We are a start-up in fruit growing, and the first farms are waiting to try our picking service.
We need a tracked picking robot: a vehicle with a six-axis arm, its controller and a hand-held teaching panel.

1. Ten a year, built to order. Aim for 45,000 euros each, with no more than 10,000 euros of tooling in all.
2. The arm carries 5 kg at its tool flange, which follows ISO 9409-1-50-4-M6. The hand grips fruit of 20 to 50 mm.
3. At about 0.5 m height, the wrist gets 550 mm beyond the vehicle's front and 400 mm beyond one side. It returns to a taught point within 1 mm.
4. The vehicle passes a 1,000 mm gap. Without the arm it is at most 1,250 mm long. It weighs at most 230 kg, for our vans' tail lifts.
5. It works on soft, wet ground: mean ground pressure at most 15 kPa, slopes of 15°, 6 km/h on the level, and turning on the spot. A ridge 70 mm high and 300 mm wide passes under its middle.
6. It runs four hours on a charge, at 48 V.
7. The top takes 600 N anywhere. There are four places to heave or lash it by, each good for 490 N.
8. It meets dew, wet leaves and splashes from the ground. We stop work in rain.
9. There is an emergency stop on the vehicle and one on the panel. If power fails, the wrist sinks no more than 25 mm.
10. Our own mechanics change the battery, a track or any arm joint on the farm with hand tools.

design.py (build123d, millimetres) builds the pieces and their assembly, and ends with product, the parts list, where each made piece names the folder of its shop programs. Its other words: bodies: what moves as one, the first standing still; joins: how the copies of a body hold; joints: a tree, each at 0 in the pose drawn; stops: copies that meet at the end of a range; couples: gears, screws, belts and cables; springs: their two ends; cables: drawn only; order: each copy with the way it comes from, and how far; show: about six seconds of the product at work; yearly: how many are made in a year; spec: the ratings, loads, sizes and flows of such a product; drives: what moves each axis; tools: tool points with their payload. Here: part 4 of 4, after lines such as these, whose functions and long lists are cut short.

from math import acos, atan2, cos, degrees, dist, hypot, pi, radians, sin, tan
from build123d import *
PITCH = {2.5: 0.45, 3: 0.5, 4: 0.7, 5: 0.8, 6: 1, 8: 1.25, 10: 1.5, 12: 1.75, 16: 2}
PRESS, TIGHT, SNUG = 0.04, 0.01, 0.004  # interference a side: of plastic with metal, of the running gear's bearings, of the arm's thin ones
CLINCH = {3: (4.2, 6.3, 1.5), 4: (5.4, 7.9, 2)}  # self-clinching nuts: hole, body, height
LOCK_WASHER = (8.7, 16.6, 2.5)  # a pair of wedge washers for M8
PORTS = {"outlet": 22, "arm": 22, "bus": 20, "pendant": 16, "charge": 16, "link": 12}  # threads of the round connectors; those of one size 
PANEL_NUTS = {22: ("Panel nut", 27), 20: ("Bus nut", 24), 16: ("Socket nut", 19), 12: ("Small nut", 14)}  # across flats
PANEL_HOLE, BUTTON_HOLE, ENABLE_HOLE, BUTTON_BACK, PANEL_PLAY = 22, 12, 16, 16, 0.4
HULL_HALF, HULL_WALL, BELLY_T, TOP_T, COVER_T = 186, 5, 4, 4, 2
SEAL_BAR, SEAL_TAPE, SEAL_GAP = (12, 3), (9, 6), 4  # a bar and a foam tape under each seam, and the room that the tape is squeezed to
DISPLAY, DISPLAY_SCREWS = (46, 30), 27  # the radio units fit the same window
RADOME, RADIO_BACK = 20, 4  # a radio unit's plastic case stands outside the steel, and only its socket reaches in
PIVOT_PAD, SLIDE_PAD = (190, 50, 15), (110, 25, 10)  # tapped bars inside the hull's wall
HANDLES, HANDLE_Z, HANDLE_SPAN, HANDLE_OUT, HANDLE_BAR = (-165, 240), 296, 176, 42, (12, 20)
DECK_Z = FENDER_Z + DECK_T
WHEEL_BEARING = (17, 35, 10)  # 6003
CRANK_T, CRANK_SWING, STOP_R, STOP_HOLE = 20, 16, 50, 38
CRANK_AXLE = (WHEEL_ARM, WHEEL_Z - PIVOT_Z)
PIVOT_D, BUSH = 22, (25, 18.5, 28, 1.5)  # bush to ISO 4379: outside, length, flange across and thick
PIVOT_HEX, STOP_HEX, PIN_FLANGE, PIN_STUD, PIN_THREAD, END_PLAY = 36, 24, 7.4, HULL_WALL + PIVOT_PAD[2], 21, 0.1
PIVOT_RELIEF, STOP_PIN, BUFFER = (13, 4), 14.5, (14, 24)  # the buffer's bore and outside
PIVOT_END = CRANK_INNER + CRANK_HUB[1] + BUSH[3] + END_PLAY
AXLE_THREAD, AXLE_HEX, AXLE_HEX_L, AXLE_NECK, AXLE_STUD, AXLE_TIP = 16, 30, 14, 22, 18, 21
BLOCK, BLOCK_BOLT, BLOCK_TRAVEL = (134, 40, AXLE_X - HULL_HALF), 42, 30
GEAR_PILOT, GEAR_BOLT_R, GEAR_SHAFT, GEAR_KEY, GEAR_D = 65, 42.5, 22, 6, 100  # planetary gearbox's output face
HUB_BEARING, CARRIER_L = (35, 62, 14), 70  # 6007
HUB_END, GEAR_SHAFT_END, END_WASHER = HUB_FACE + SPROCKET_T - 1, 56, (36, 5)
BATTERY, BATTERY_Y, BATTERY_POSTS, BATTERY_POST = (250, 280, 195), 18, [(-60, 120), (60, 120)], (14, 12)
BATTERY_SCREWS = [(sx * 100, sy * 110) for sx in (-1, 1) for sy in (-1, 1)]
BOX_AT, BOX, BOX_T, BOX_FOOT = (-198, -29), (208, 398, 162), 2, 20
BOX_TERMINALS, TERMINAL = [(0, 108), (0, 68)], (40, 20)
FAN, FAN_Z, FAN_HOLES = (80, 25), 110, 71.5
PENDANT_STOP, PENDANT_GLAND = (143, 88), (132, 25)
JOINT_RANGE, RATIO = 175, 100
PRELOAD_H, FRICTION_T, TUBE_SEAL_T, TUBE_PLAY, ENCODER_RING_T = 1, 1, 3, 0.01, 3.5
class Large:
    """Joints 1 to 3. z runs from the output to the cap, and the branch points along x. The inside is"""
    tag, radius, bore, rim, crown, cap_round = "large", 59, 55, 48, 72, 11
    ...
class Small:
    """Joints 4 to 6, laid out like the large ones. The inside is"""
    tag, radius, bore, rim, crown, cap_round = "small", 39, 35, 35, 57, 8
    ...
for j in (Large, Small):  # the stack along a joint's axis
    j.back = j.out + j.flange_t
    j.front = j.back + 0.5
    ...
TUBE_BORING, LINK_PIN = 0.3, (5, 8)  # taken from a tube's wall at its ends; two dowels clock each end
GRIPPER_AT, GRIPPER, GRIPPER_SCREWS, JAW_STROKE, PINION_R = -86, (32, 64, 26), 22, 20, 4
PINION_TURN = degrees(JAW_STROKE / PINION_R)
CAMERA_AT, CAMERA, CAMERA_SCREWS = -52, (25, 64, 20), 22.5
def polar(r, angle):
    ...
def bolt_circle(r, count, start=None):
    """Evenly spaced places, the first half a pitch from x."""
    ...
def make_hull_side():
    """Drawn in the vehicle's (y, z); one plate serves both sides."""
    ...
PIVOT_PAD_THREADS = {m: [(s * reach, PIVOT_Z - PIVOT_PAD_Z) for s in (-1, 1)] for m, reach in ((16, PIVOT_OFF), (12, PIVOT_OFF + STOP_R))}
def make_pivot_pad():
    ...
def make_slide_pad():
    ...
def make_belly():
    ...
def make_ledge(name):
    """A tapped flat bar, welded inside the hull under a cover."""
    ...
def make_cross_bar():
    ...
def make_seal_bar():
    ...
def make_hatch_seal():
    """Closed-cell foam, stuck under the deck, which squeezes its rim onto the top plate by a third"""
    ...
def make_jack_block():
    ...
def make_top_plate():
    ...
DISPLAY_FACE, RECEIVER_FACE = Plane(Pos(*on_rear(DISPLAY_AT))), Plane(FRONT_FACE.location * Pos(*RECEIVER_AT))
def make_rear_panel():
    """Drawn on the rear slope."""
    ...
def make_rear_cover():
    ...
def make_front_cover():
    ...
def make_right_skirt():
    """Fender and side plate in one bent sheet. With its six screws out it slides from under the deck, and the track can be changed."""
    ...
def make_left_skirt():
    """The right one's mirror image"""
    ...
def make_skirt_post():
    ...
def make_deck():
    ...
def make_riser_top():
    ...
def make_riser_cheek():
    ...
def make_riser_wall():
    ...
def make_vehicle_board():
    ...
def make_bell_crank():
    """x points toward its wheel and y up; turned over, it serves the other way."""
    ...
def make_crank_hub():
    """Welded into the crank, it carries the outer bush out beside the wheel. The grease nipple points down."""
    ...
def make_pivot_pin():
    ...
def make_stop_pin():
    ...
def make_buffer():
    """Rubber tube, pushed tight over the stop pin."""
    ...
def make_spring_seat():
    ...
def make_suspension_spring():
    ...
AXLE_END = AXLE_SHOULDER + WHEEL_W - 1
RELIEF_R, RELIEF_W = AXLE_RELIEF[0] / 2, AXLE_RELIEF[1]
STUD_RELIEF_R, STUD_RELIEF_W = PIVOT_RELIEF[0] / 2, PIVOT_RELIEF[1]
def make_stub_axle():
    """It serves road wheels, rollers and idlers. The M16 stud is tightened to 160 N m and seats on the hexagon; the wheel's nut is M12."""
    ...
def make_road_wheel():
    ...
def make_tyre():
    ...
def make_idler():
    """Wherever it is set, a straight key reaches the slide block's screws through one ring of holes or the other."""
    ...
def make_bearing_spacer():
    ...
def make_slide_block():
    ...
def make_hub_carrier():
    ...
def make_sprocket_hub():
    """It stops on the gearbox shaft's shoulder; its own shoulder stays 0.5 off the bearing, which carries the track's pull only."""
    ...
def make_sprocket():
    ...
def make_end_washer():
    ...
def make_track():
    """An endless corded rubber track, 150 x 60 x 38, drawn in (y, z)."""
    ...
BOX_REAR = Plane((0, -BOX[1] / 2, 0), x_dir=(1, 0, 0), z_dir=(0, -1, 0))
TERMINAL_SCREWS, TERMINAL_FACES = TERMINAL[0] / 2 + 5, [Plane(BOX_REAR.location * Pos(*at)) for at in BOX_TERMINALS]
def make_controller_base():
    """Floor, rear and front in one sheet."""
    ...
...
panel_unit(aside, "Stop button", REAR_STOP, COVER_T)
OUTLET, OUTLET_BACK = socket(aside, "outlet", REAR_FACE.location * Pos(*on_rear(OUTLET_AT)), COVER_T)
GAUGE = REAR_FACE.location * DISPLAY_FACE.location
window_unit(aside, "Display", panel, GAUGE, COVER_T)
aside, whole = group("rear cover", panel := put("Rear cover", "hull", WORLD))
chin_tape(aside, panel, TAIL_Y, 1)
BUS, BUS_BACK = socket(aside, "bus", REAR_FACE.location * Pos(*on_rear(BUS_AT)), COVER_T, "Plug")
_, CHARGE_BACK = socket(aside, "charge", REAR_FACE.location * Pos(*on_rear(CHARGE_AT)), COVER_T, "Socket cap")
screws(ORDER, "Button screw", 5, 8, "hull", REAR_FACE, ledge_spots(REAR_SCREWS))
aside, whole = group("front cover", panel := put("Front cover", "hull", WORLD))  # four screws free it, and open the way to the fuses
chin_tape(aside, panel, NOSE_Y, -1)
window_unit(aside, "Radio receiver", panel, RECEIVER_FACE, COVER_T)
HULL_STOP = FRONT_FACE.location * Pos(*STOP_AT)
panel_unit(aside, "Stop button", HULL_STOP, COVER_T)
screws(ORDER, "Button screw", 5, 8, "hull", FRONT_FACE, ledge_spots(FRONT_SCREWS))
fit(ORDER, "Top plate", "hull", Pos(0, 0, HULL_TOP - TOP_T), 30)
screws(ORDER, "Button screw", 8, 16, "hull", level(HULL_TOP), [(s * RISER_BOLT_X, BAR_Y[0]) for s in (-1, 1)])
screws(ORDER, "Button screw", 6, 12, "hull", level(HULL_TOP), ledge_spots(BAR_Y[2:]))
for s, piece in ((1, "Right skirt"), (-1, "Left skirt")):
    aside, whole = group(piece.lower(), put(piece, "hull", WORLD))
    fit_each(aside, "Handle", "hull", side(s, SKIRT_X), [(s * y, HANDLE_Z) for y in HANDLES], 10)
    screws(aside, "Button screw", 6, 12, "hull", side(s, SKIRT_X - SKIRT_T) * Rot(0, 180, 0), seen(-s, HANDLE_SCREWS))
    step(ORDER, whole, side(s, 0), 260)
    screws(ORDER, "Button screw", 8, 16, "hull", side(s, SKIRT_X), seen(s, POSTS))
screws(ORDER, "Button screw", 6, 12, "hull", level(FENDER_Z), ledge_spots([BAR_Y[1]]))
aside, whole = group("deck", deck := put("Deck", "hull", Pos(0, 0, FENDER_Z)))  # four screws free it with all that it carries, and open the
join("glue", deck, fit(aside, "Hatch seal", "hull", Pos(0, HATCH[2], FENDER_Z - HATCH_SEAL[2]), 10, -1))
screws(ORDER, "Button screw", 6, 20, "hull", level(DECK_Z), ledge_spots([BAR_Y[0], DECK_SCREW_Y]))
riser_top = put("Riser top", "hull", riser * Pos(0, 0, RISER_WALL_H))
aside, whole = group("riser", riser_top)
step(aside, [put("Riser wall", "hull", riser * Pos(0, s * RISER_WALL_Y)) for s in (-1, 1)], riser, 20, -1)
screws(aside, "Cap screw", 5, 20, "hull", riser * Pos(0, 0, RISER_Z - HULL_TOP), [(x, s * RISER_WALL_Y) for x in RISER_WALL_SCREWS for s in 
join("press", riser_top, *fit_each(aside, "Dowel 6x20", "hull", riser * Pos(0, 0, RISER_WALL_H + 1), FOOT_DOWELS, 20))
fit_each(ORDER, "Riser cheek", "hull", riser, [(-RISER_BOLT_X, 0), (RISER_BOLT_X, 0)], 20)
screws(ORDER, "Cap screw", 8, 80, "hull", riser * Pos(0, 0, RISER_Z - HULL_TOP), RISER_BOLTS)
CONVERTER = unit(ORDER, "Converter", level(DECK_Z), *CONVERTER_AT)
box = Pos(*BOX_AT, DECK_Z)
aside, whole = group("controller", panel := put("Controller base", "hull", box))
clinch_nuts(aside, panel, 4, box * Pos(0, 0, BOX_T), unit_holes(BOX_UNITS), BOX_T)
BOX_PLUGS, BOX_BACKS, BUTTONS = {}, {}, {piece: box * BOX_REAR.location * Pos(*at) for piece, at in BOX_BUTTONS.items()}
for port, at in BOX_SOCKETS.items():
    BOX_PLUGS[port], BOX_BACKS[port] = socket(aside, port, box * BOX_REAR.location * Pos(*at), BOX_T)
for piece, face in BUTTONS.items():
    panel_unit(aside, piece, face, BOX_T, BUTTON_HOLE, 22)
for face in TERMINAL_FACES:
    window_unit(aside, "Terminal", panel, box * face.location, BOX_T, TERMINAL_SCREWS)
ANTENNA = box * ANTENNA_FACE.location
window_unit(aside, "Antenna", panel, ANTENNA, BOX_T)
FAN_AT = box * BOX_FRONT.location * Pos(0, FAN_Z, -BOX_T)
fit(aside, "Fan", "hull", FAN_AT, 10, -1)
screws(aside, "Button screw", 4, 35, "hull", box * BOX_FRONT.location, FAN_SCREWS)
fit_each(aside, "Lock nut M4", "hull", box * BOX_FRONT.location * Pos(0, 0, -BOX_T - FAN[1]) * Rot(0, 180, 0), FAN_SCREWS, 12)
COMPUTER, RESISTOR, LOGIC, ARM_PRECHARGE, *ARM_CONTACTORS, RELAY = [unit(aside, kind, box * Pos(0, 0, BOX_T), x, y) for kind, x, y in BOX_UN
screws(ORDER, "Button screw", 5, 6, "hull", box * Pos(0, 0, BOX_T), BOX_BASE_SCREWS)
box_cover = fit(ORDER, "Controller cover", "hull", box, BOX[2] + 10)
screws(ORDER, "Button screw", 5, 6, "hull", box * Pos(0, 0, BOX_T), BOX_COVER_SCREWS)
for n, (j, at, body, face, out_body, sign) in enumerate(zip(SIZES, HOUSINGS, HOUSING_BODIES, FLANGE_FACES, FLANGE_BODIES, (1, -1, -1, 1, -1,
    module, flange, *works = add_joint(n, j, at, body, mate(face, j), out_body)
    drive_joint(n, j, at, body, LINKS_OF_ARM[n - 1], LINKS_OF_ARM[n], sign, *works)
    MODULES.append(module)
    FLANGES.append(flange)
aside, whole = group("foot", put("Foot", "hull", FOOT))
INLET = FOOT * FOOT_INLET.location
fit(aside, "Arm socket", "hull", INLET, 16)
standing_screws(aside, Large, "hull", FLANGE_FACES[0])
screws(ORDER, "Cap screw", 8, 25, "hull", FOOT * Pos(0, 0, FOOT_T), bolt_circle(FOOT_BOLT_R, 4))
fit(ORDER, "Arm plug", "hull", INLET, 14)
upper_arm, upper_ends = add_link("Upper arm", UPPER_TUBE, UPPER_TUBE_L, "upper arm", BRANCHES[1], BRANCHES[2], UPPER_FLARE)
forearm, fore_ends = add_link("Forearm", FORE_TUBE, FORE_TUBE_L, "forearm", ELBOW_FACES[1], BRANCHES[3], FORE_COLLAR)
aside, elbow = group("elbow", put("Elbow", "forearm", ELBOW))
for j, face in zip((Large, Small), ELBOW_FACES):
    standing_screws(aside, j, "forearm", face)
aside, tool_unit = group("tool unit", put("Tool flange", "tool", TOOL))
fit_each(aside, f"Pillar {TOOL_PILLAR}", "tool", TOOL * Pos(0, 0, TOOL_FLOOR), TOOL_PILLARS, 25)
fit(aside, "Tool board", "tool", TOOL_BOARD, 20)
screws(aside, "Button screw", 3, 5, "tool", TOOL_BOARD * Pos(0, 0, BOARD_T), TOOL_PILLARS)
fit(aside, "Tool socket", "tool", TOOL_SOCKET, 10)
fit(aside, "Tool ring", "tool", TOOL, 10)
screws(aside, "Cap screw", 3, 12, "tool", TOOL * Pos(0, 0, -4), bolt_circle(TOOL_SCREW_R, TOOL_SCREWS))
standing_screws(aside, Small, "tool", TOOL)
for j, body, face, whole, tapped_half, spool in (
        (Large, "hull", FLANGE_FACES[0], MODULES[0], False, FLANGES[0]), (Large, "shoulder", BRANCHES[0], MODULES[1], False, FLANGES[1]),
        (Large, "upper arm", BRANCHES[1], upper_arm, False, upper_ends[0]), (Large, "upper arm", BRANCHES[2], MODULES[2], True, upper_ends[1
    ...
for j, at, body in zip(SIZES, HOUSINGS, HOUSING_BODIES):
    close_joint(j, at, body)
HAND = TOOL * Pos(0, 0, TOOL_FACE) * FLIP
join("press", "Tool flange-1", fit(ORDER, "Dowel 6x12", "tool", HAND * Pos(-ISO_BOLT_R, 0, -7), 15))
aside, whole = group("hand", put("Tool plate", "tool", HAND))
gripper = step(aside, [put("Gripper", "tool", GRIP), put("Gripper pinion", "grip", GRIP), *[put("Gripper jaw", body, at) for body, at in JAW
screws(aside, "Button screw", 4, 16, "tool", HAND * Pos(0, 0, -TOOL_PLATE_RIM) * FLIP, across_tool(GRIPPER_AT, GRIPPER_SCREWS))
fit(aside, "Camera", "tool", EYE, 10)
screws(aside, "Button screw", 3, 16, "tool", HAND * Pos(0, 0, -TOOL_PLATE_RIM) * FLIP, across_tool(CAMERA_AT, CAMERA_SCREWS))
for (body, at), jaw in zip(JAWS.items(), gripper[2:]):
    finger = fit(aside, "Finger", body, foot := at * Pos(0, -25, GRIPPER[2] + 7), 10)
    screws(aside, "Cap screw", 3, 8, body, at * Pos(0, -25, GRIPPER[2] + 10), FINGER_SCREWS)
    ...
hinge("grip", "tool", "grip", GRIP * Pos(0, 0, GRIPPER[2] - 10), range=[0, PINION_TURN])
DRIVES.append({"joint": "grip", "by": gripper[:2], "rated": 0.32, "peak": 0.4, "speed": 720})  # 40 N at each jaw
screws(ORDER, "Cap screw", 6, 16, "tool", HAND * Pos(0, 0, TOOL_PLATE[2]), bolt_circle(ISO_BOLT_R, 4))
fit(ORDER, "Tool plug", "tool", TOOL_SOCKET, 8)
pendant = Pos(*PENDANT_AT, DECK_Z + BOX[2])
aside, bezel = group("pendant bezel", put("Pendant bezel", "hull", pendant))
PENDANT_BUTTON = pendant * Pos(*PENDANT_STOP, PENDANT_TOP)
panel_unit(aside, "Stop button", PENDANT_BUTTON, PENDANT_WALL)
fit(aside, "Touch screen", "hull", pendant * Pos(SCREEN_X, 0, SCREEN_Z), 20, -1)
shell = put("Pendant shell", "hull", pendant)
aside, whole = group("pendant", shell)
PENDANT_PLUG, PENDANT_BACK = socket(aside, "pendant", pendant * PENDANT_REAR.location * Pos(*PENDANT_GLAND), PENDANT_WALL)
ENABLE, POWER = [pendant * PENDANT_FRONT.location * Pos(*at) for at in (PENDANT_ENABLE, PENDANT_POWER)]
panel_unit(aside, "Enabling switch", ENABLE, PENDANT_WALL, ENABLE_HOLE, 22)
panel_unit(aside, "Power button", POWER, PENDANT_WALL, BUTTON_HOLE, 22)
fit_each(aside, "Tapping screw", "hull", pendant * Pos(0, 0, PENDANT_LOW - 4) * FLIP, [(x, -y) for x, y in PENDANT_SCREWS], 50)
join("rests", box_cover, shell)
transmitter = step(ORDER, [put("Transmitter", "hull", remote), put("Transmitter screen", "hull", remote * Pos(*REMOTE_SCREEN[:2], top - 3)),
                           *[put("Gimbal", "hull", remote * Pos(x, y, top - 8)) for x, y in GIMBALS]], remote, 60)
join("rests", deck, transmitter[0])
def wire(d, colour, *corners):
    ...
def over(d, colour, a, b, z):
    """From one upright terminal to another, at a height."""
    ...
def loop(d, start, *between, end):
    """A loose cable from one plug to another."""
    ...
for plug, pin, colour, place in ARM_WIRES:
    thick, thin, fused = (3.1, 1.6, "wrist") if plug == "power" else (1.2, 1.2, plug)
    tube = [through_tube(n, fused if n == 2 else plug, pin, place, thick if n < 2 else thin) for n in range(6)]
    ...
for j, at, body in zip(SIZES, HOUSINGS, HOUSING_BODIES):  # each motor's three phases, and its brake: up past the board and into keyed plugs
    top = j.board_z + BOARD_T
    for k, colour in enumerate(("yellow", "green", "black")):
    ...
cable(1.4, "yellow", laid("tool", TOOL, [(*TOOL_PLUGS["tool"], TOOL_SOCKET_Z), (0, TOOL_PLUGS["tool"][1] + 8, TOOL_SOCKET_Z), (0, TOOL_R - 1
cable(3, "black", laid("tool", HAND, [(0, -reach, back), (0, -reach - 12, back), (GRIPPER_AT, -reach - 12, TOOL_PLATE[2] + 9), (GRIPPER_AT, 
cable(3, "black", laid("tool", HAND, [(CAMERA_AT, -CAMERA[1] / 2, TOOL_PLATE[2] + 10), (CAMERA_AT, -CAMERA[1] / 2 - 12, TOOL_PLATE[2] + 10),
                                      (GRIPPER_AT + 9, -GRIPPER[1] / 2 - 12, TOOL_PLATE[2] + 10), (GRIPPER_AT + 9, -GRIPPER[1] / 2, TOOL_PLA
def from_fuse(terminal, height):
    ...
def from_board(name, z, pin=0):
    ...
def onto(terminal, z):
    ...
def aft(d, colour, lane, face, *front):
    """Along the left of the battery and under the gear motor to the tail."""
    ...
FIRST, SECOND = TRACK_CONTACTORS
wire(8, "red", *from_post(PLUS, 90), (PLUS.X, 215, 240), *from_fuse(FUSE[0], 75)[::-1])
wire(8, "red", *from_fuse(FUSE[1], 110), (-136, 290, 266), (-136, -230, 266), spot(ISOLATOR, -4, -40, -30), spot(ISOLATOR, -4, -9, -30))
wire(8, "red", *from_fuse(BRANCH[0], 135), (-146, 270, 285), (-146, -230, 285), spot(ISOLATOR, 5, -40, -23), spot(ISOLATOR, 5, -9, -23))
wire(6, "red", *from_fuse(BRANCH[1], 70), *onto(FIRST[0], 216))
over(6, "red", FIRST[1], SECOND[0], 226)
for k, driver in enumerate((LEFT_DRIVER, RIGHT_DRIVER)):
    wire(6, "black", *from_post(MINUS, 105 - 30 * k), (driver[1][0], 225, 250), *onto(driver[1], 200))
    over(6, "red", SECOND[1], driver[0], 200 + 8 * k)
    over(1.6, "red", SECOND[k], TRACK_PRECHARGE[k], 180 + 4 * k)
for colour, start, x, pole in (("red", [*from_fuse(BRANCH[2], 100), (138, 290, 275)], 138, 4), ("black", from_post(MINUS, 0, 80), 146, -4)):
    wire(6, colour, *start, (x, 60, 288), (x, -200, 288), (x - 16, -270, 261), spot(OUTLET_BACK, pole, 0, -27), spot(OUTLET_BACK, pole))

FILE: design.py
wire(4, "red", (105, BATTERY_Y - BATTERY[1] / 2, 275), (105, -320, 275), (60, -345, 262), spot(CHARGE_BACK, 0, -45, -1.5), spot(CHARGE_BACK, 0, -20, -1.5), spot(CHARGE_BACK, 0, -8, 1.5))
for s, driver, name in ((-1, LEFT_DRIVER, "left"), (1, RIGHT_DRIVER, "right")):
    for d, start, x, z in ((7, driver[3], 150, 235), (4, driver[5], 160, 205)):  # phases; encoder and brake
        wire(d, "black", start, (*start[:2], z), (s * x, 170, z), (s * x, -75, z), (s * 170, -150, z), (s * 170, -215, z), (s * (GEAR_MOTOR[2] + GEAR_MOTOR[0] / 2), -215, z))
    wire(3, "grey", *from_board(name, 165), *onto(driver[7], 165))
wire(1.3, "red", *from_fuse(BRANCH[3], 40), *from_board("supply", 188, -1)[::-1])
wire(1.3, "black", *from_board("supply", 160, 1), *onto(LEFT_DRIVER[1], 160))
for pin, terminal in zip((-3, -1, 1, 3), (*SECOND[2:4], *FIRST[2:4])):
    wire(1.3, "blue", *from_board("coil", 190 + pin, pin), *onto(terminal, 190 + pin))
over(1.3, "white", FIRST[5], SECOND[5], 176)
wire(2.5, "grey", *from_board("radio", 210), spot(RECEIVER_FACE, 0, 0, -60), spot(RECEIVER_FACE, 0, 0, -RADIO_BACK))
aft(3, "grey", 0, GAUGE * Pos(0, 0, -14), *from_board("gauge", 175), (-125, 226, 175))
for lane, (d, colour, *front) in enumerate((
        (3, "grey", *from_board("bus", 179), (-128, 230, 179)),  # CAN
        (3.5, "yellow", spot(HULL_STOP, 0, 0, -30), spot(HULL_STOP, 0, 0, -80), (-130, 236, 183)),  # both contacts of the front stop button, in series with the rear one's
        (3, "yellow", *from_board("stop", 185), (-120, 222, 185)),  # the safety relay's contacts in both coils
        *[(1.3, "white", *onto(contactor[4], 182)[::-1], (-125, 180, 182)) for contactor in TRACK_CONTACTORS],  # mirror contacts
        (1.6, "red", *from_fuse(BRANCH[4], 50), (-128, 240, 187)), (1.6, "black", *onto(LEFT_DRIVER[1], 187)[::-1])), 1):  # the controller's logic supply
    aft(d, colour, lane, REAR_STOP * Pos(-4, 0, -30) if lane == 2 else BUS_BACK * Pos(*polar(5, -50 * lane)), *front)
wire(3.5, "yellow", spot(REAR_STOP, 4, 0, -30), spot(REAR_STOP, 4, 0, -55), *[spot(BUS_BACK, *polar(5, -100), z) for z in (-25, 0)])  # from the rear stop button on to the bus socket

# In the controller and the pendant
LID = DECK_Z + BOX[2] - 14


def from_wall(d, colour, face, end, z, depth=0):
    clear = spot(face, 0, 0, -depth - 5 * d)
    wire(d, colour, spot(face, 0, 0, -depth), clear, (clear[0], clear[1] + max(14, 5 * d), z), *onto(end, z))


SUPPLY_IN, STOP_IN = [box * BOX_REAR.location * Pos(*at) for at in BOX_TERMINALS]
FIRST, SECOND = ARM_CONTACTORS
from_wall(5, "red", SUPPLY_IN * Pos(8, 0), FIRST[0], LID - 30, 14)
from_wall(5, "black", SUPPLY_IN * Pos(-8, 0), RESISTOR[1], LID - 30, 14)
over(5, "red", FIRST[1], SECOND[0], 432)
from_wall(5, "red", BOX_BACKS["arm"] * Pos(4, 0), SECOND[1], LID - 44)
from_wall(5, "black", BOX_BACKS["arm"] * Pos(-4, 0), RESISTOR[1], LID - 44)
over(2.5, "red", SECOND[1], RESISTOR[0], 420)
for k, (colour, contactor) in enumerate((("red", FIRST), ("black", SECOND))):
    over(1.6, "red", SECOND[k], ARM_PRECHARGE[k], 412 + 3 * k)
    over(1.6, "blue", RELAY[10 + k], contactor[2], 438 + 3 * k)
    over(1.6, "black", LOGIC[3], contactor[3], 408)
    from_wall(1.6, colour, BOX_BACKS["bus"] * Pos(6 * k - 3, -5), LOGIC[k], LID - 56 + 2 * k)
    from_wall(1.6, colour, BOX_BACKS["pendant"] * Pos(6 * k - 3, -4), LOGIC[2 + k], LID - 18)
    over(1.6, colour, LOGIC[2 + k], RELAY[k], 444 + 2 * k)
    over(2, colour, LOGIC[2 + k], COMPUTER[4 + k], 405)
    wire(1.6, colour, *onto(COMPUTER[4 + k], 410)[::-1], spot(FAN_AT, -26 - 4 * k, -36, -FAN[1] - 20), spot(FAN_AT, -26 - 4 * k, -36, -FAN[1]))
for a, b, z in ((LOGIC[2], FIRST[4], 418), (FIRST[5], SECOND[4], 422), (SECOND[5], RELAY[12], 435)):  # mirror contacts
    over(1.3, "white", a, b, z)
for k, face in enumerate((BOX_BACKS["pendant"] * Pos(-3, 1), BOX_BACKS["pendant"] * Pos(0, 4), *[BOX_BACKS["bus"] * Pos(x, 0) for x in (-4, 0, 4)],
                          STOP_IN * Pos(0, 0, -14), BOX_BACKS["link"], BUTTONS["Reset button"] * Pos(0, 0, -BUTTON_BACK)), 2):
    from_wall(2.5, "yellow", face, RELAY[k], LID - 3 * k)  # pendant's stop and enabling switch; hull's stop, coils and mirror contacts; both ends of the link; reset
for k, port in enumerate(("pendant", "arm", "bus")):
    from_wall(2, "grey", BOX_BACKS[port] * Pos(3, 4), COMPUTER[k], LID - 4 * k + 4)
wire(2.5, "black", *onto(COMPUTER[3], 432)[::-1], spot(ANTENNA, 0, 0, -50), spot(ANTENNA, 0, 0, -RADIO_BACK))
over(2, "grey", RELAY[13], COMPUTER[6], 448)
from_wall(2, "grey", BUTTONS["Power button"], COMPUTER[7], LID - 20, BUTTON_BACK)
for x, z in ((-2, -2), (-2, 2), (2, -2), (2, 2)):  # both contacts of the pendant's stop button
    wire(1.3, "yellow", spot(PENDANT_BACK, x, z), spot(PENDANT_BACK, x, z, -60), spot(PENDANT_BUTTON, x - 11, -30, z - 26), spot(PENDANT_BUTTON, x, -8.8, z - 26))
for colour, face, y in (("yellow", ENABLE, 4.5), ("grey", POWER, -4.5)):
    wire(2.5, colour, spot(PENDANT_BACK, 0, y), spot(PENDANT_BACK, 0, y, -50), spot(face, 0, 0, -BUTTON_BACK - 40), spot(face, 0, 0, -BUTTON_BACK))
wire(2, "grey", spot(PENDANT_BACK, -5), spot(PENDANT_BACK, -5, 0, -40), spot(pendant, 80, -50, PENDANT_GLAND[1]), spot(pendant, 80, -50, SCREEN_Z))


# Loose on the deck
def upright(at):
    return Pos(*at)


loop(8, PENDANT_PLUG, (-70, -205, 505), (-15, -195, 420), (60, -265, 352), (100, -320, 345), (90, -425, 312), (75, -505, 265), (30, -560, 245), (-55, -565, 250), (-125, -530, 290),
     (-185, -465, 340), (-245, -385, 405), (-274, -320, 452), end=BOX_PLUGS["pendant"])
loop(11, BOX_PLUGS["arm"], (-246, -335, 398), (-170, -362, 355), (-90, -402, 305), (0, -445, 292), (55, -410, 307), (35, -330, 337), (-30, -270, 347), (-55, -180, 345), (-55, -30, 345), (-58, 30, 352),
     (-76, 100, 385), (-84, 182, 425), (-150, 228, 422), (-188, 270, 419), (-152, 303, 417.5), end=port_ends("arm", INLET)[0])
loop(10, OUTLET, (108, -398, 378), (66, -378, 392), (52, -305, 366), (47, -240, 347), (45, -180, 343), (48, -120, 343), (50, -60, 346), (55, 10, 385), (55, 48, 450), (55, 86, 458), end=upright(CONVERTER[3]))
loop(10, upright(CONVERTER[1]), (31, 86, 455), (22, 46, 446), (5, 0, 375), (-15, -70, 343), (-30, -200, 360), (-75, -280, 390), (-145, -312, 428), (-190, -290, 442), end=SUPPLY_IN * Pos(0, 0, 16))
loop(8, BUS, (-38, -508, 300), (-98, -484, 304), (-150, -428, 314), (-195, -372, 345), (-245, -322, 366), end=BOX_PLUGS["bus"])
loop(3, BOX_PLUGS["link"], (-262, -305, 468), (-325, -335, 440), (-345, -385, 400), (-320, -425, 365), (-260, -395, 362), (-205, -300, 398), end=STOP_IN * Pos(0, 0, 16))


def copies(piece, shape):
    return [at * shape for at in PLACES[piece]]


if __name__ == "__main__":
    assembly = Compound(children=[
        *copies("Belly", make_belly()),  # Belly
        *copies("Hull side", make_hull_side()),  # Hull side
        *copies("Pivot pad", make_pivot_pad()),  # Pivot pad
        *copies("Slide pad", make_slide_pad()),  # Slide pad
        *copies("Cross bar", make_cross_bar()),  # Cross bar
        *copies("Seal bar", make_seal_bar()),  # Seal bar
        *copies("Top ledge", make_ledge("Top ledge")),  # Top ledge
        *copies("Rear ledge", make_ledge("Rear ledge")),  # Rear ledge
        *copies("Tail ledge", make_ledge("Tail ledge")),  # Tail ledge
        *copies("Front ledge", make_ledge("Front ledge")),  # Front ledge
        *copies("Jack block", make_jack_block()),  # Jack block
        *copies("Skirt post", make_skirt_post()),  # Skirt post
        *copies("Cap screw M8x20", make_cap_screw(8, 20)),  # Cap screw M8x20
        *copies("Slide block", make_slide_block()),  # Slide block
        *copies("Lock washer", make_ring(*LOCK_WASHER)),  # Lock washer
        *copies("Cap screw M8x45", make_cap_screw(8, 45)),  # Cap screw M8x45
        *copies("Jack nut", make_nut(10, 16, 5)),  # Jack nut
        *copies("Hex screw M10x50", make_hex_screw(10, 50)),  # Hex screw M10x50
        *copies("Pivot pin", make_pivot_pin()),  # Pivot pin
        *copies("Stop pin", make_stop_pin()),  # Stop pin
        *copies("Buffer", make_buffer()),  # Buffer
        *copies("Bell crank", make_bell_crank()),  # Bell crank
        *copies("Crank hub", make_crank_hub()),  # Crank hub
        *copies("Pivot bush", make_flanged_sleeve(PIVOT_D, BUSH[0] + 4 * TIGHT, *BUSH[1:])),  # Pivot bush
        *copies("Pivot seal", make_o_ring(BUSH[2], 2)),  # Pivot seal
        *copies("Grease nipple", make_grease_nipple()),  # Grease nipple
        *copies("Spring seat", make_spring_seat()),  # Spring seat
        *copies("Suspension spring", make_suspension_spring()),  # Suspension spring
        *copies("Gear motor", make_gear_motor()),  # Gear motor
        *copies("Gear motor shaft", make_gear_shaft()),  # Gear motor shaft
        *copies("Hub carrier", make_hub_carrier()),  # Hub carrier
        *copies("Hub bearing inner", make_inner_ring(*HUB_BEARING)),  # Hub bearing inner
        *copies("Hub bearing outer", make_outer_ring(*HUB_BEARING)),  # Hub bearing outer
        *copies("Cap screw M8x90", make_cap_screw(8, 90)),  # Cap screw M8x90
        *copies("Sprocket hub", make_sprocket_hub()),  # Sprocket hub
        *copies("End washer", make_end_washer()),  # End washer
        *copies("Cap screw M8x75", make_cap_screw(8, 75)),  # Cap screw M8x75
        *copies("Sprocket", make_sprocket()),  # Sprocket
        *copies("Stub axle", make_stub_axle()),  # Stub axle
        *copies("Road wheel", make_road_wheel()),  # Road wheel
        *copies("Tyre", make_tyre()),  # Tyre
        *copies("Wheel bearing inner", make_inner_ring(*WHEEL_BEARING)),  # Wheel bearing inner
        *copies("Wheel bearing outer", make_outer_ring(*WHEEL_BEARING)),  # Wheel bearing outer
        *copies("Bearing spacer", make_bearing_spacer()),  # Bearing spacer
        *copies("Washer M12", make_ring(13, 24, 2.5)),  # Washer M12
        *copies("Lock nut M12", make_nut(12, 18, 10.8, 3.6)),  # Lock nut M12
        *copies("Idler", make_idler()),  # Idler
        *copies("Track", make_track()),  # Track
        *copies("Battery", make_battery()),  # Battery
        *copies("Button screw M6x12", make_button_screw(6, 12)),  # Button screw M6x12
        *copies("Track driver", make_unit("Track driver")),  # Track driver
        *copies("Cap screw M4x6", make_cap_screw(4, 6)),  # Cap screw M4x6
        *copies("Main fuse", make_unit("Main fuse")),  # Main fuse
        *copies("Track contactor", make_unit("Track contactor")),  # Track contactor
        *copies("Branch fuses", make_unit("Branch fuses")),  # Branch fuses
        *copies("Precharge resistor", make_unit("Precharge resistor")),  # Precharge resistor
        *copies("Pillar 10", make_pillar(10, 4)),  # Pillar 10
        *copies("Vehicle board", make_vehicle_board()),  # Vehicle board
        *copies("Button screw M3x6", make_button_screw(3, 6)),  # Button screw M3x6
        *copies("Seal tape", make_seal_tape()),  # Seal tape
        *copies("Rear panel", make_rear_panel()),  # Rear panel
        *copies("Isolator", make_isolator()),  # Isolator
        *copies("Panel nut", make_panel_nut(22)),  # Panel nut
        *copies("Bus nut", make_panel_nut(20)),  # Bus nut
        *copies("Small nut", make_panel_nut(12)),  # Small nut
        *copies("Socket", make_socket(PORTS["pendant"])),  # Socket
        *copies("Outlet socket", make_socket(PORTS["outlet"])),  # Outlet socket
        *copies("Arm socket", make_socket(PORTS["arm"])),  # Arm socket
        *copies("Bus socket", make_socket(PORTS["bus"])),  # Bus socket
        *copies("Charge socket", make_socket(PORTS["charge"])),  # Charge socket
        *copies("Link socket", make_socket(PORTS["link"])),  # Link socket
        *copies("Socket nut", make_panel_nut(16)),  # Socket nut
        *copies("Plug", make_plug(PORTS["bus"])),  # Plug
        *copies("Outlet plug", make_plug(PORTS["outlet"])),  # Outlet plug
        *copies("Arm plug", make_plug(PORTS["arm"])),  # Arm plug
        *copies("Bus plug", make_plug(PORTS["bus"])),  # Bus plug
        *copies("Link plug", make_plug(PORTS["link"])),  # Link plug
        *copies("Clinch nut M3", make_clinch_nut(3)),  # Clinch nut M3
        *copies("Display", make_panel_block(DISPLAY, 4, DISPLAY_SCREWS)),  # Display
        *copies("Rear cover", make_rear_cover()),  # Rear cover
        *copies("Socket cap", make_socket_cap()),  # Socket cap
        *copies("Button screw M5x8", make_button_screw(5, 8)),  # Button screw M5x8
        *copies("Front cover", make_front_cover()),  # Front cover

        *copies("Radio receiver", make_panel_block(DISPLAY, RADOME, DISPLAY_SCREWS, RADIO_BACK)),  # Radio receiver
        *copies("Stop button", make_stop_button()),  # Stop button
        *copies("Top plate", make_top_plate()),  # Top plate
        *copies("Button screw M8x16", make_button_screw(8, 16)),  # Button screw M8x16
        *copies("Right skirt", make_right_skirt()),  # Right skirt
        *copies("Handle", make_handle()),  # Handle
        *copies("Left skirt", make_left_skirt()),  # Left skirt
        *copies("Deck", make_deck()),  # Deck
        *copies("Hatch seal", make_hatch_seal()),  # Hatch seal
        *copies("Button screw M6x20", make_button_screw(6, 20)),  # Button screw M6x20
        *copies("Riser top", make_riser_top()),  # Riser top
        *copies("Riser wall", make_riser_wall()),  # Riser wall
        *copies("Cap screw M5x20", make_cap_screw(5, 20)),  # Cap screw M5x20
        *copies("Dowel 6x20", make_dowel(6, 20)),  # Dowel 6x20
        *copies("Riser cheek", make_riser_cheek()),  # Riser cheek
        *copies("Cap screw M8x80", make_cap_screw(8, 80)),  # Cap screw M8x80
        *copies("Converter", make_unit("Converter")),  # Converter
        *copies("Controller base", make_controller_base()),  # Controller base
        *copies("Clinch nut M4", make_clinch_nut(4)),  # Clinch nut M4
        *copies("Metal plug", make_plug(PORTS["pendant"])),  # Metal plug
        *copies("Power button", make_push_button(BUTTON_HOLE)),  # Power button
        *copies("Reset button", make_push_button(BUTTON_HOLE)),  # Reset button
        *copies("Terminal", make_panel_block(TERMINAL, 16, TERMINAL_SCREWS)),  # Terminal
        *copies("Antenna", make_panel_block(DISPLAY, RADOME, DISPLAY_SCREWS, RADIO_BACK)),  # Antenna
        *copies("Fan", make_fan()),  # Fan
        *copies("Button screw M4x35", make_button_screw(4, 35)),  # Button screw M4x35
        *copies("Lock nut M4", make_nut(4, 7, 3.2, 1.8)),  # Lock nut M4
        *copies("Computer", make_unit("Computer")),  # Computer
        *copies("Brake resistor", make_unit("Brake resistor")),  # Brake resistor
        *copies("Logic supply", make_unit("Logic supply")),  # Logic supply
        *copies("Safety relay", make_unit("Safety relay")),  # Safety relay
        *copies("Arm contactor", make_unit("Arm contactor")),  # Arm contactor
        *copies("Button screw M5x6", make_button_screw(5, 6)),  # Button screw M5x6
        *copies("Controller cover", make_controller_cover()),  # Controller cover
        *copies("Motor shaft large", make_motor_shaft(Large)),  # Motor shaft large
        *copies("Rotor large", make_rotor(Large)),  # Rotor large
        *copies("Tube seal large", make_tube_seal(Large)),  # Tube seal large
        *copies("Preload spring large", make_wave_spring(*Large.preload, PRELOAD_H)),  # Preload spring large
        *copies("Rear plate large", make_rear_plate(Large)),  # Rear plate large
        *copies("Motor bearing large inner", make_inner_ring(*Large.bearing)),  # Motor bearing large inner
        *copies("Motor bearing large outer", make_outer_ring(*Large.bearing)),  # Motor bearing large outer
        *copies("Lead grommet large", make_lead_grommet(Large)),  # Lead grommet large
        *copies("Motor can large", make_motor_can(Large)),  # Motor can large
        *copies("Shaft seal large", make_ring(*Large.seal)),  # Shaft seal large
        *copies("Stator large", make_stator(Large)),  # Stator large
        *copies("Pillar 20", make_pillar(20, 8)),  # Pillar 20
        *copies("Pillar 30", make_pillar(30, 8)),  # Pillar 30
        *copies("Brake star large", make_brake_star(Large)),  # Brake star large
        *copies("Clutch spacer large", make_clutch_spacer(Large)),  # Clutch spacer large
        *copies("Clutch spring large", make_wave_spring(*Large.clutch, Large.clutch_h)),  # Clutch spring large
        *copies("Friction washer large", make_friction_washer(Large)),  # Friction washer large
        *copies("Clutch clip large", make_clip(Large, 1)),  # Clutch clip large
        *copies("Motor encoder ring large", make_motor_encoder_ring(Large)),  # Motor encoder ring large
        *copies("Output flange large", make_output_flange(Large)),  # Output flange large
        *copies("Cable tube large", make_cable_tube(Large)),  # Cable tube large
        *copies("Slide ring large", make_slide_ring(Large)),  # Slide ring large
        *copies("Drive board large", make_drive_board(Large)),  # Drive board large
        *copies("Encoder head large", make_encoder_head(Large)),  # Encoder head large
        *copies("Housing large", make_housing(Large)),  # Housing large
        *copies("Solenoid large", make_solenoid(Large)),  # Solenoid large
        *copies("Brake pin large", make_brake_pin(Large)),  # Brake pin large
        *copies("Cap screw M2.5x6", make_cap_screw(2.5, 6)),  # Cap screw M2.5x6
        *copies("Wave generator large", make_wave_generator(Large)),  # Wave generator large
        *copies("Wave generator clip large", make_clip(Large, 0)),  # Wave generator clip large
        *copies("Flexspline large", make_flexspline(Large)),  # Flexspline large
        *copies("Roller ring outer large", make_reducer_outer(Large)),  # Roller ring outer large
        *copies("Roller ring inner large", make_reducer_inner(Large)),  # Roller ring inner large
        *copies("Circular spline large", make_circular_spline(Large)),  # Circular spline large
        *copies("Cap screw M4x40", make_cap_screw(4, 40)),  # Cap screw M4x40
        *copies("Cap screw M4x25", make_cap_screw(4, 25)),  # Cap screw M4x25
        *copies("Tube bearing large inner", make_inner_ring(*Large.tube_bearing)),  # Tube bearing large inner
        *copies("Tube bearing large outer", make_outer_ring(*Large.tube_bearing)),  # Tube bearing large outer
        *copies("Output encoder ring large", make_output_encoder_ring(Large)),  # Output encoder ring large
        *copies("Grommet large", make_grommet(Large)),  # Grommet large
        *copies("Hex screw M4x12", make_hex_screw(4, 12)),  # Hex screw M4x12
        *copies("Motor shaft small", make_motor_shaft(Small)),  # Motor shaft small
        *copies("Rotor small", make_rotor(Small)),  # Rotor small
        *copies("Tube seal small", make_tube_seal(Small)),  # Tube seal small
        *copies("Preload spring small", make_wave_spring(*Small.preload, PRELOAD_H)),  # Preload spring small
        *copies("Rear plate small", make_rear_plate(Small)),  # Rear plate small
        *copies("Motor bearing small inner", make_inner_ring(*Small.bearing)),  # Motor bearing small inner
        *copies("Motor bearing small outer", make_outer_ring(*Small.bearing)),  # Motor bearing small outer
        *copies("Lead grommet small", make_lead_grommet(Small)),  # Lead grommet small
        *copies("Motor can small", make_motor_can(Small)),  # Motor can small
        *copies("Shaft seal small", make_ring(*Small.seal)),  # Shaft seal small
        *copies("Stator small", make_stator(Small)),  # Stator small
        *copies("Pillar 15", make_pillar(15, 8)),  # Pillar 15
        *copies("Pillar 25", make_pillar(25, 8)),  # Pillar 25
        *copies("Brake star small", make_brake_star(Small)),  # Brake star small
        *copies("Clutch spacer small", make_clutch_spacer(Small)),  # Clutch spacer small
        *copies("Clutch spring small", make_wave_spring(*Small.clutch, Small.clutch_h)),  # Clutch spring small
        *copies("Friction washer small", make_friction_washer(Small)),  # Friction washer small
        *copies("Clutch clip small", make_clip(Small, 1)),  # Clutch clip small
        *copies("Motor encoder ring small", make_motor_encoder_ring(Small)),  # Motor encoder ring small
        *copies("Output flange small", make_output_flange(Small)),  # Output flange small
        *copies("Cable tube small", make_cable_tube(Small)),  # Cable tube small
        *copies("Slide ring small", make_slide_ring(Small)),  # Slide ring small
        *copies("Drive board small", make_drive_board(Small)),  # Drive board small
        *copies("Encoder head small", make_encoder_head(Small)),  # Encoder head small
        *copies("Housing small", make_housing(Small)),  # Housing small
        *copies("Solenoid small", make_solenoid(Small)),  # Solenoid small
        *copies("Brake pin small", make_brake_pin(Small)),  # Brake pin small
        *copies("Wave generator small", make_wave_generator(Small)),  # Wave generator small
        *copies("Wave generator clip small", make_clip(Small, 0)),  # Wave generator clip small
        *copies("Flexspline small", make_flexspline(Small)),  # Flexspline small
        *copies("Roller ring outer small", make_reducer_outer(Small)),  # Roller ring outer small
        *copies("Roller ring inner small", make_reducer_inner(Small)),  # Roller ring inner small
        *copies("Circular spline small", make_circular_spline(Small)),  # Circular spline small
        *copies("Cap screw M3x25", make_cap_screw(3, 25)),  # Cap screw M3x25
        *copies("Cap screw M3x16", make_cap_screw(3, 16)),  # Cap screw M3x16
        *copies("Tube bearing small inner", make_inner_ring(*Small.tube_bearing)),  # Tube bearing small inner
        *copies("Tube bearing small outer", make_outer_ring(*Small.tube_bearing)),  # Tube bearing small outer
        *copies("Output encoder ring small", make_output_encoder_ring(Small)),  # Output encoder ring small
        *copies("Grommet small", make_grommet(Small)),  # Grommet small
        *copies("Hex screw M3x10", make_hex_screw(3, 10)),  # Hex screw M3x10
        *copies("Foot", make_foot()),  # Foot
        *copies("Cap screw M8x25", make_cap_screw(8, 25)),  # Cap screw M8x25
        *copies("Upper arm tube", make_upper_arm_tube()),  # Upper arm tube
        *copies("Upper arm end", make_upper_arm_end()),  # Upper arm end
        *copies("Forearm tube", make_forearm_tube()),  # Forearm tube
        *copies("Forearm end", make_forearm_end()),  # Forearm end
        *copies("Link dowel", make_dowel(*LINK_PIN)),  # Link dowel
        *copies("Elbow", make_elbow()),  # Elbow
        *copies("Tool flange", make_tool_flange()),  # Tool flange
        *copies("Pillar 5", make_pillar(5, 5)),  # Pillar 5
        *copies("Tool board", make_tool_board()),  # Tool board
        *copies("Button screw M3x5", make_button_screw(3, 5)),  # Button screw M3x5
        *copies("Tool socket", make_socket(8)),  # Tool socket
        *copies("Tool ring", make_tool_ring()),  # Tool ring
        *copies("Cap screw M3x12", make_cap_screw(3, 12)),  # Cap screw M3x12
        *copies("Cap screw M4x45", make_cap_screw(4, 45)),  # Cap screw M4x45
        *copies("Band large", make_band(Large)),  # Band large
        *copies("Cap screw M3x30", make_cap_screw(3, 30)),  # Cap screw M3x30
        *copies("Band small", make_band(Small)),  # Band small
        *copies("Cap large", make_cap(Large)),  # Cap large
        *copies("Cap gasket large", make_cap_gasket(Large)),  # Cap gasket large
        *copies("Button screw M3x8", make_button_screw(3, 8)),  # Button screw M3x8
        *copies("Cap small", make_cap(Small)),  # Cap small
        *copies("Cap gasket small", make_cap_gasket(Small)),  # Cap gasket small
        *copies("Dowel 6x12", make_dowel(6, 12)),  # Dowel 6x12
        *copies("Tool plate", make_tool_plate()),  # Tool plate
        *copies("Gripper", make_gripper()),  # Gripper
        *copies("Gripper pinion", make_gripper_pinion()),  # Gripper pinion
        *copies("Gripper jaw", make_gripper_jaw()),  # Gripper jaw
        *copies("Button screw M4x16", make_button_screw(4, 16)),  # Button screw M4x16
        *copies("Camera", make_camera()),  # Camera
        *copies("Button screw M3x16", make_button_screw(3, 16)),  # Button screw M3x16
        *copies("Finger", make_finger()),  # Finger
        *copies("Finger pad", make_finger_pad()),  # Finger pad
        *copies("Cap screw M3x8", make_cap_screw(3, 8)),  # Cap screw M3x8
        *copies("Cap screw M6x16", make_cap_screw(6, 16)),  # Cap screw M6x16
        *copies("Tool plug", make_plug(8)),  # Tool plug
        *copies("Pendant bezel", make_pendant_bezel()),  # Pendant bezel
        *copies("Touch screen", make_screen()),  # Touch screen
        *copies("Pendant shell", make_pendant_shell()),  # Pendant shell
        *copies("Enabling switch", make_push_button(ENABLE_HOLE)),  # Enabling switch
        *copies("Tapping screw", make_tapping_screw()),  # Tapping screw
        *copies("Transmitter", make_transmitter()),  # Transmitter
        *copies("Transmitter screen", make_transmitter_screen()),  # Transmitter screen
        *copies("Gimbal", make_gimbal()),  # Gimbal
    ])

ORANGE, WHITE, BLACK, ANODISED = "#f08a1e paint", "#eef0f4 paint", "black paint", "black anodised"
STEEL, ALUMINIUM = "mild steel S235", "aluminium 6061-T6"


def thread(d, start, end, male=False, pitch=None):
    return {"male": male, "d": d, "pitch": pitch or PITCH[d], "from": list(start), "to": list(end)}


def tapped(d, spots, z0, z1):
    return [thread(d, (x, y, z0), (x, y, z1)) for x, y in spots]


def fine(d, z0, z1, male=False):
    return thread(d, (0, 0, z0), (0, 0, z1), male, 1.5 if d > 12 else 1)


def bought(name, finish, grams=None, *threads, **more):
    return {"bought": name, "finish": finish, **({"grams": grams} if grams else {}), **({"threads": list(threads)} if threads else {}), **more}


INSERTS = {"outlet": "key A, 2 poles 63 A", "arm": "key B, 2 poles 63 A and 3 for signals", "bus": "14 poles 5 A", "pendant": "key A, 16 poles 3 A", "charge": "key C, 2 poles 16 A", "link": "4 poles 4 A"}


def round_socket(port):
    d = PORTS[port]
    return bought(f"keyed round socket M{d}, {INSERTS[port]}", "chrome", d, fine(d, 0, -socket_back(d), True), fine(d, 2, 2 + d / 2, True))


def round_plug(port, finish):
    d = PORTS[port]
    return bought(f"keyed round plug M{d}, {INSERTS[port]}, {'metal' if finish == 'aluminium' else 'plastic'} shell", finish, 2 * d, fine(d, 2.5, 2 + d / 2))


MADE = {
    **dict.fromkeys(["Belly", "Cross bar", "Seal bar", "Top ledge", "Rear ledge", "Tail ledge", "Front ledge", "Pivot pad", "Slide pad", "Jack block", "Rear panel", "Rear cover", "Front cover"], (STEEL, WHITE)),
    **dict.fromkeys(["Hull side", "Right skirt", "Left skirt"], ("structural steel S355", WHITE)),
    **dict.fromkeys(["End washer", "Bearing spacer"], (STEEL, "zinc steel")),
    **dict.fromkeys(["Controller base", "Controller cover"], (STEEL, "#1c1c20 paint")),
    **dict.fromkeys(["Skirt post", "Riser top", "Riser cheek", "Riser wall", "Slide block", "Hub carrier", "Tool plate"], (ALUMINIUM, "aluminium")),
    **dict.fromkeys(["Bell crank", "Crank hub", "Road wheel", "Idler", "Foot", "Tool ring", "Tool flange"], (ALUMINIUM, ANODISED)),
    **dict.fromkeys(["Upper arm tube", "Upper arm end", "Forearm tube", "Forearm end"], (ALUMINIUM, ORANGE)),
    **dict.fromkeys(["Pivot pin", "Stop pin"], ("alloy steel 42CrMo4", "blackened steel")),
    **dict.fromkeys(["Tyre", "Buffer"], ("rubber NR", "black rubber")),
    **dict.fromkeys(["Vehicle board", "Tool board"], ("FR4", "green plastic")),
    **dict.fromkeys(["Pendant bezel", "Finger"], ("PA12", "black plastic")),
    "Stub axle": ("alloy steel 42CrMo4", "zinc steel"), "Sprocket hub": ("steel C45", "zinc steel"), "Top plate": ("aluminium 5052-H32", WHITE),
    "Deck": ("aluminium 5052-H32", "#8d8781 aluminium"), "Sprocket": ("structural steel S355", BLACK), "Spring seat": ("acetal (POM)", "black plastic"), "Hatch seal": ("foam", "black rubber"),
    "Finger pad": ("rubber NBR", "black rubber"),
    "Suspension spring": ("spring steel", "blackened steel"), "Pendant shell": ("PA12", "#e8683a paint"), "Elbow": ("aluminium A356", ORANGE),
    **{f"{piece} {j.tag}": made for j in (Large, Small) for piece, made in {
        "Housing": ("aluminium A356", ORANGE), "Output flange": ("alloy steel 42CrMo4", "blackened steel"), "Motor can": (ALUMINIUM, "aluminium"),
        "Rear plate": (ALUMINIUM, "aluminium"), "Cable tube": ("stainless steel 304", "stainless steel"), "Motor shaft": ("alloy steel 42CrMo4", "steel"),
        "Brake star": ("alloy steel 42CrMo4", "blackened steel"), "Friction washer": ("phosphor bronze", "bronze"), "Clutch spacer": ("steel C45", "blackened steel"),
        "Cap gasket": ("rubber EPDM", "black rubber"), "Drive board": ("FR4", "green plastic"), "Cap": ("PA12", "black plastic"),
        "Slide ring": ("acetal (POM)", "black plastic")}.items()}}
PLANNED_THREADS = {"Stub axle": [thread(AXLE_THREAD, (0, 0, -STUD_RELIEF_W), (0, 0, -AXLE_STUD), True), thread(12, (0, 0, AXLE_END + 3), (0, 0, AXLE_END + AXLE_TIP), True)],
                   "Pivot pin": [thread(16, (0, 0, -PIVOT_RELIEF[1]), (0, 0, -PIN_STUD), True), *tapped(8, [(0, 0)], PIVOT_END, PIVOT_END - PIN_THREAD)],
                   "Stop pin": [thread(12, (0, 0, -RELIEF_W), (0, 0, -PIN_STUD), True)],
                   "Pivot pad": [hole for m, spots in PIVOT_PAD_THREADS.items() for hole in tapped(m, spots, PIVOT_PAD[2], 0)],
                   "Bell crank": tapped(AXLE_THREAD, [CRANK_AXLE], CRANK_T / 2, -CRANK_T / 2), "Slide block": tapped(AXLE_THREAD, [(0, 0)], BLOCK[2], 0)}

GEAR_MOTOR_NAME = "brushless gear motor 48 V 1000 W 1500 rpm, right-angle planetary gearbox 7.5:1, with encoder and holding brake"
GRIPPER_NAME, TRANSMITTER_NAME = "servo parallel gripper 24 V 20 W, rack and pinion, 40 mm stroke, 40 N", "radio transmitter 2.4 GHz, 10 channels, with its cells"
BOUGHT = {
    "Track": bought("rubber track belt 150 x 60 x 38, aramid cord", "black rubber", 7200, material="rubber NR"),
    "Gear motor": bought(GEAR_MOTOR_NAME, BLACK, 9500, *tapped(8, bolt_circle(GEAR_BOLT_R, 4), 0, -20)),
    "Gear motor shaft": bought(GEAR_MOTOR_NAME, "steel", 500, *tapped(8, [(0, 0)], HULL_WALL + GEAR_SHAFT_END, HULL_WALL + GEAR_SHAFT_END - 22)),
    **{f"Wheel bearing {ring}": {"bought": "BEARING 6003"} for ring in ("inner", "outer")},
    **{f"Hub bearing {ring}": bought("sealed ball bearing 6007 2RS, 35 x 62 x 14", "steel", grams) for ring, grams in (("inner", 55), ("outer", 100))},
    "Pivot bush": bought("flanged bush ISO 4379 F 22 x 25 x 20, tin bronze, with grease groove", "bronze", material="phosphor bronze"),
    "Pivot seal": {"bought": "ORING 28x2"}, "Link dowel": {"bought": "ISO2338 {}x{}".format(*LINK_PIN), "finish": ORANGE},
    "Grease nipple": bought("grease nipple DIN 71412 A M6", "zinc steel", None, thread(6, (0, 0, 0), (0, 0, -5.5), True)),
    "Seal tape": bought("self-adhesive closed-cell EPDM foam tape {} x {}".format(*SEAL_TAPE), "black rubber", material="foam"),
    "Lock nut M4": {"bought": "ISO10511 M4"}, "Lock nut M12": {"bought": "ISO7040 M12"}, "Jack nut": {"bought": "ISO4035 M10"},
    "Washer M12": {"bought": "ISO7089 M12"}, "Dowel 6x20": {"bought": "ISO2338 6x20"}, "Dowel 6x12": {"bought": "ISO2338 6x12"},
    "Tapping screw": {"bought": "TAPPING 2.9x13"}, **{f"Clinch nut M{m}": {"bought": f"CLINCH M{m}"} for m in CLINCH},
    "Lock washer": bought("pair of wedge lock washers M8, {} x {} x {}".format(*LOCK_WASHER), "zinc steel"),
    "Handle": bought("bow handle 176, aluminium, 2 x M6", BLACK, 130, *tapped(6, [(-HANDLE_SPAN / 2, 0), (HANDLE_SPAN / 2, 0)], 0, 12)),
    "Battery": bought("lithium iron phosphate battery 48 V 45 Ah 120 A in a steel case, with two sunken handles, protection board, thermistor and charge port", "#24428c plastic", 20000, *tapped(6, BATTERY_SCREWS, 0, 12)),
    "Track driver": bought("brushless servo driver 48 V 30 A, 60 A peak, CAN, with brake output", BLACK, 550),
    "Main fuse": bought("fuse holder with fuse 58 V 100 A", "black plastic", 60),
    "Branch fuses": bought("fuse block 58 V with four fuses, 60 A, 50 A, 2 A and 3 A", "black plastic", 110),
    "Track contactor": bought("DC contactor 48 V 100 A with mirror contact, coil 48 V 4 W", "grey plastic", 300),
    "Precharge resistor": bought("wirewound resistor 47 ohm 25 W in an aluminium case", "aluminium", 16),
    "Radio receiver": bought("panel radio receiver 2.4 GHz 5 V 0.2 W, serial output", "black plastic", 25),
    "Antenna": bought("flat panel antenna for wireless LAN", "black plastic", 20),
    "Converter": bought("DC converter 48 V to 48 V 2000 W, 3000 W for 10 s, regulated and fused", "#6f6e6c paint", 2800),
    "Computer": bought("fanless control computer 24 V 25 W with CAN, Ethernet and wireless LAN", BLACK, 1100),
    "Safety relay": bought("two-channel safety relay 24 V 4 W with stop and enabling inputs, delayed outputs, feedback loop and monitored reset", "yellow plastic", 260),
    "Arm contactor": bought("DC contactor 48 V 80 A with mirror contact, coil 24 V 3 W", "grey plastic", 280),
    "Logic supply": bought("DC converter 48 V to 24 V 100 W", "aluminium", 260),
    "Brake resistor": bought("braking chopper 54 V with its resistor, 100 W", "aluminium", 280),
    "Fan": bought("fan 80 x 25, 24 V 2 W", "black plastic", 80),
    "Display": bought("battery gauge display 48 V 0.3 W", "black plastic", 25),
    "Terminal": bought("feed-through plug-in terminal block, 4 poles, 76 A", "#4fae6a plastic", 25),
    "Isolator": bought("battery isolator switch 48 V 150 A", "black plastic", 90, fine(PANEL_HOLE, 0, -14, True)),
    "Stop button": bought("emergency stop button 22 mm, two opening contacts", "#d8301e plastic", 50, fine(PANEL_HOLE, 0, -12, True)),
    "Power button": bought("sealed push button 12 mm, 24 V", "dark grey plastic", 8, fine(BUTTON_HOLE, 0, -BUTTON_BACK, True)),
    "Reset button": bought("sealed push button 12 mm, 24 V, marked reset", "dark grey plastic", 8, fine(BUTTON_HOLE, 0, -BUTTON_BACK, True)),
    "Enabling switch": bought("three-position enabling switch 16 mm, 24 V, two channels", "black plastic", 14, fine(ENABLE_HOLE, 0, -BUTTON_BACK, True)),
    **{piece: bought(f"panel nut M{d}", "chrome", None, fine(d, 0, 4), material="brass C360") for d, (piece, _) in PANEL_NUTS.items()},
    **{piece: round_socket(port) for piece, port in (("Socket", "pendant"), *[(f"{port.capitalize()} socket", port) for port in PORTS if port != "pendant"])},
    "Plug": round_plug("bus", "black plastic"), "Outlet plug": round_plug("outlet", "black plastic"), "Metal plug": round_plug("pendant", "aluminium"),
    **{f"{port.capitalize()} plug": round_plug(port, "aluminium") for port in ("arm", "bus", "link")},
    "Socket cap": bought("dust cap M16", "grey plastic", 4, fine(PORTS["charge"], 2.5, 10)),
    "Tool socket": bought("keyed round socket M8, 8 poles", "chrome", 4, fine(8, 0, -5.6, True), fine(8, 2, 6, True)),
    "Tool plug": bought("keyed round plug M8, 8 poles", "black plastic", 5, fine(8, 2.5, 6)),
    "Touch screen": bought("touch panel 12 inch with its processor, 24 V 10 W", "#6e6e74 plastic", 750),
    "Transmitter": bought(TRANSMITTER_NAME, "#e4e2dc plastic", 360), "Transmitter screen": bought(TRANSMITTER_NAME, "#66786a plastic", 20), "Gimbal": bought(TRANSMITTER_NAME, "black plastic", 15),
    "Gripper": bought(GRIPPER_NAME, "#2a2c30 paint", 190, *tapped(4, across_tool(0, GRIPPER_SCREWS), 0, 10)),
    "Gripper pinion": bought(GRIPPER_NAME, "steel", 3),
    "Gripper jaw": bought(GRIPPER_NAME, "blackened steel", 20, *tapped(3, [(x, -25) for x, _ in FINGER_SCREWS], GRIPPER[2] + 7, GRIPPER[2] + 0.5)),
    "Camera": bought("depth camera 24 V 2 W with wireless link", "#2a2c30 paint", 60, *tapped(3, across_tool(0, CAMERA_SCREWS), 0, 8)),
    **{f"Pillar {height}": bought(f"hexagon pillar M3 x {height}, male and female", "brass", None, thread(3, (0, 0, 0), (0, 0, -stud), True), *tapped(3, [(0, 0)], height, height - min(7, height - 0.5)))
       for height, stud in ((5, 5), (10, 4), (15, 8), (20, 8), (25, 8), (30, 8))}}
for j in (Large, Small):
    reducer = f"strain wave reducer, hat type, size {j.reducer}, {RATIO}:1, with crossed-roller output bearing"
    motor = f"frameless brushless motor {2 * j.stator_r:g} x {j.stack[1] - j.stack[0]}, 48 V {j.watts} W"
    solenoid, encoder = f"brake solenoid 12 V {j.pin / 2:g} W with spring-loaded pin, for pull-in at 48 V", f"two-track magnetic encoder {2 * j.ring_r[0]}"
    BOUGHT.update({f"{piece} {j.tag}": entry for piece, entry in {
        "Wave generator": bought(reducer, "steel", j.grams["wave"]), "Flexspline": bought(reducer, "steel", j.grams["flex"]),
        "Circular spline": bought(reducer, "steel", j.grams["spline"]), "Roller ring outer": bought(reducer, "steel", j.grams["outer"]),
        "Roller ring inner": bought(reducer, "steel", j.grams["inner"], *tapped(j.bolt, bolt_circle(j.moving_r, j.moving_screws), j.race_z, j.race_z + 3 * j.bolt)),
        "Stator": bought(motor, "copper", j.grams["stator"]), "Rotor": bought(motor, "steel", j.grams["rotor"]),
        "Solenoid": bought(solenoid, "zinc steel", j.grams["solenoid"]), "Brake pin": bought(solenoid, "steel", j.pin - 2),
        "Motor encoder ring": bought(f"magnet ring for the motor track of a {encoder}", "dark grey plastic", j.ring_r[0] / 2),
        "Output encoder ring": bought(f"absolute magnet ring for the output track of a {encoder}", "dark grey plastic", j.ring_r[1] / 5),
        "Encoder head": bought(f"read head 3.3 V of a {encoder}", "black plastic", 1),
        "Shaft seal": bought("radial shaft seal {} x {} x {}".format(*j.seal), "black rubber", material="rubber NBR"),
        "Tube seal": bought("radial lip seal {} x {} x {}".format(*j.tube_bearing[:2], TUBE_SEAL_T), "black rubber", material="rubber NBR"),
        "Preload spring": bought("nested wave spring {} x {}, {} N at {} high".format(*j.preload[:2], j.preload_n, PRELOAD_H), "steel", material="spring steel", flexible=True),
        "Clutch spring": bought("nested wave spring {} x {}, {} N at {} high".format(*j.clutch[:2], j.clutch_n, j.clutch_h), "steel", material="spring steel", flexible=True),
        **{piece: bought(f"retaining ring without ears for a {d} mm shaft", "steel", material="spring steel", flexible=True) for piece, d in (("Wave generator clip", j.bearing[0] - 1), ("Clutch clip", j.bearing[0]))},
        "Band": bought(f"flat rubber band for a {2 * j.flange_r} mm seat", "black rubber", material="rubber EPDM"),
        "Lead grommet": bought(f"rubber sleeve grommet {j.lead_hole}", "black rubber", material="rubber EPDM"),
        "Grommet": bought(f"rubber sleeve grommet {j.tube[1]}", "black rubber", material="rubber EPDM")}.items()})
    for ring in ("inner", "outer"):
        BOUGHT[f"Motor bearing {j.tag} {ring}"] = {"bought": f"BEARING {j.bearing_name}"}
        BOUGHT[f"Tube bearing {j.tag} {ring}"] = bought("sealed thin ball bearing {} x {} x {}".format(*j.tube_bearing), "steel")

product = {
    "name": "Tracked picking robot with a six-axis arm",
    "yearly": 10,
    "pieces": {**{name: {"folder": name.lower().replace(" ", "_"), "material": material, "finish": finish, **({"threads": PLANNED_THREADS[name]} if name in PLANNED_THREADS else {})}
                  for name, (material, finish) in MADE.items()}, **BOUGHT, **FASTENERS},

    "bodies": BODIES, "joins": JOINS, "joints": JOINTS, "stops": STOPS, "couples": COUPLES, "springs": SPRINGS, "drives": DRIVES,
    "tools": [{"on": "Tool flange-1", "at": spot(HAND), "payload_kg": 5}],
    # Rails: 48 V battery, 45 Ah, 100 A fuse, isolator, branch fuses, all in 16 mm2. From there
    #   60 A fuse, 10 mm2: through two contactors in series to the two track drivers; each feeds its gear motor's phases by one cable, its encoder and brake by a second;
    #   2 A fuse: to the vehicle board, which makes 5 V and 3.3 V, feeds the gauge, reads the radio receiver, switches both track contactors, and talks CAN to drivers and controller;
    #   50 A fuse, 10 mm2: through the rear outlet to the converter, and on to the controller's upper terminal;
    #   3 A fuse: through the bus cable to the logic supply, which gives 24 V 4 A to computer, fan, pendant and safety relay whatever the arm draws.
    # In the controller: 48 V, 42 A and 62 A for 10 s, through two contactors in series to the arm's socket and the braking chopper. The six motors take 36 A rated and 58 A at their peaks.
    #   In both pairs the first contactor closes 1 s before the second, and the drives' capacitors fill through the resistor across the second. The computer's wireless LAN has the flat antenna.
    # Stop, category 1: the safety relay watches both contacts of all three stop buttons (the hull's two are in series), the pendant's enabling switch, and the link from the lower terminal to the link socket.
    #   It tells the computer at once, and the drives brake; 0.5 s later it drops all four contactors, each by a contact of its own. It starts again only on the reset button,
    #   and only if all four mirror contacts have closed. The power buttons, on controller and pendant, go to the computer.
    # In the arm: 48 V (red, black; PTFE wire of 4 mm2 to J3, and 0.75 mm2 behind the 10 A fuse on J3's board) and CAN (blue, white) from board to board. Each drive board runs its motor
    #   (10 A or 2 A rated), its encoder head and its brake solenoid: the motor takes the load off the pin, 48 V for 0.1 s pulls it with 7 N (1.5 N in the wrist), and 12 V, chopped, holds it.
    #   The tool board gives 24 V 1 A and CAN to the gripper, which passes them on to the camera. Without power all brakes fall in, and their stars slip until the arm stands.
    "cables": CABLES,  # a cable of several cores is drawn as one, to the first of its terminals
    "order": GROUPS + ORDER,
    "show": [{"move": {"right track": 360, "left track": 360, "J1": -92, "J2": -45, "J3": -5, "J4": -118, "J5": 30}, "seconds": 1.8},
             {"move": {"J2": -68, "J3": 30, "J4": -130}, "seconds": 0.7},
             {"move": {"grip": 0.95 * PINION_TURN}, "seconds": 0.5},
             {"move": {"J6": 90}, "seconds": 0.6},
             {"move": {"J1": -146, "J2": -60, "J3": -40, "J4": -167}, "seconds": 1.2},
             {"move": {"J2": -78, "J3": -39, "J4": -150}, "seconds": 0.5},
             {"move": {"grip": 0}, "seconds": 0.5},
             {"move": {"J2": -55, "J4": -165}, "seconds": 0.5},
             {"move": {"J1": 0, "J2": 0, "J3": 0, "J4": 0, "J5": 0, "J6": 0, "right track": 720, "left track": 720}, "seconds": 1.6}],
    "spec": {"grams": 175000,  # an estimate: a 110 kg base, a 24 kg arm and the deck's load
             "volts": 48, "run_hours": 4, "mates": [["Tool flange-1", "PCD 50"]],
             "loads": [{"on": "Tool flange-1", "newtons": 50, "way": [0, 0, -1]}, {"on": "Deck-1", "newtons": 600, "way": [0, 0, -1]}, {"on": "Handle-1", "newtons": 490, "way": [0, 0, 1]}]},
}
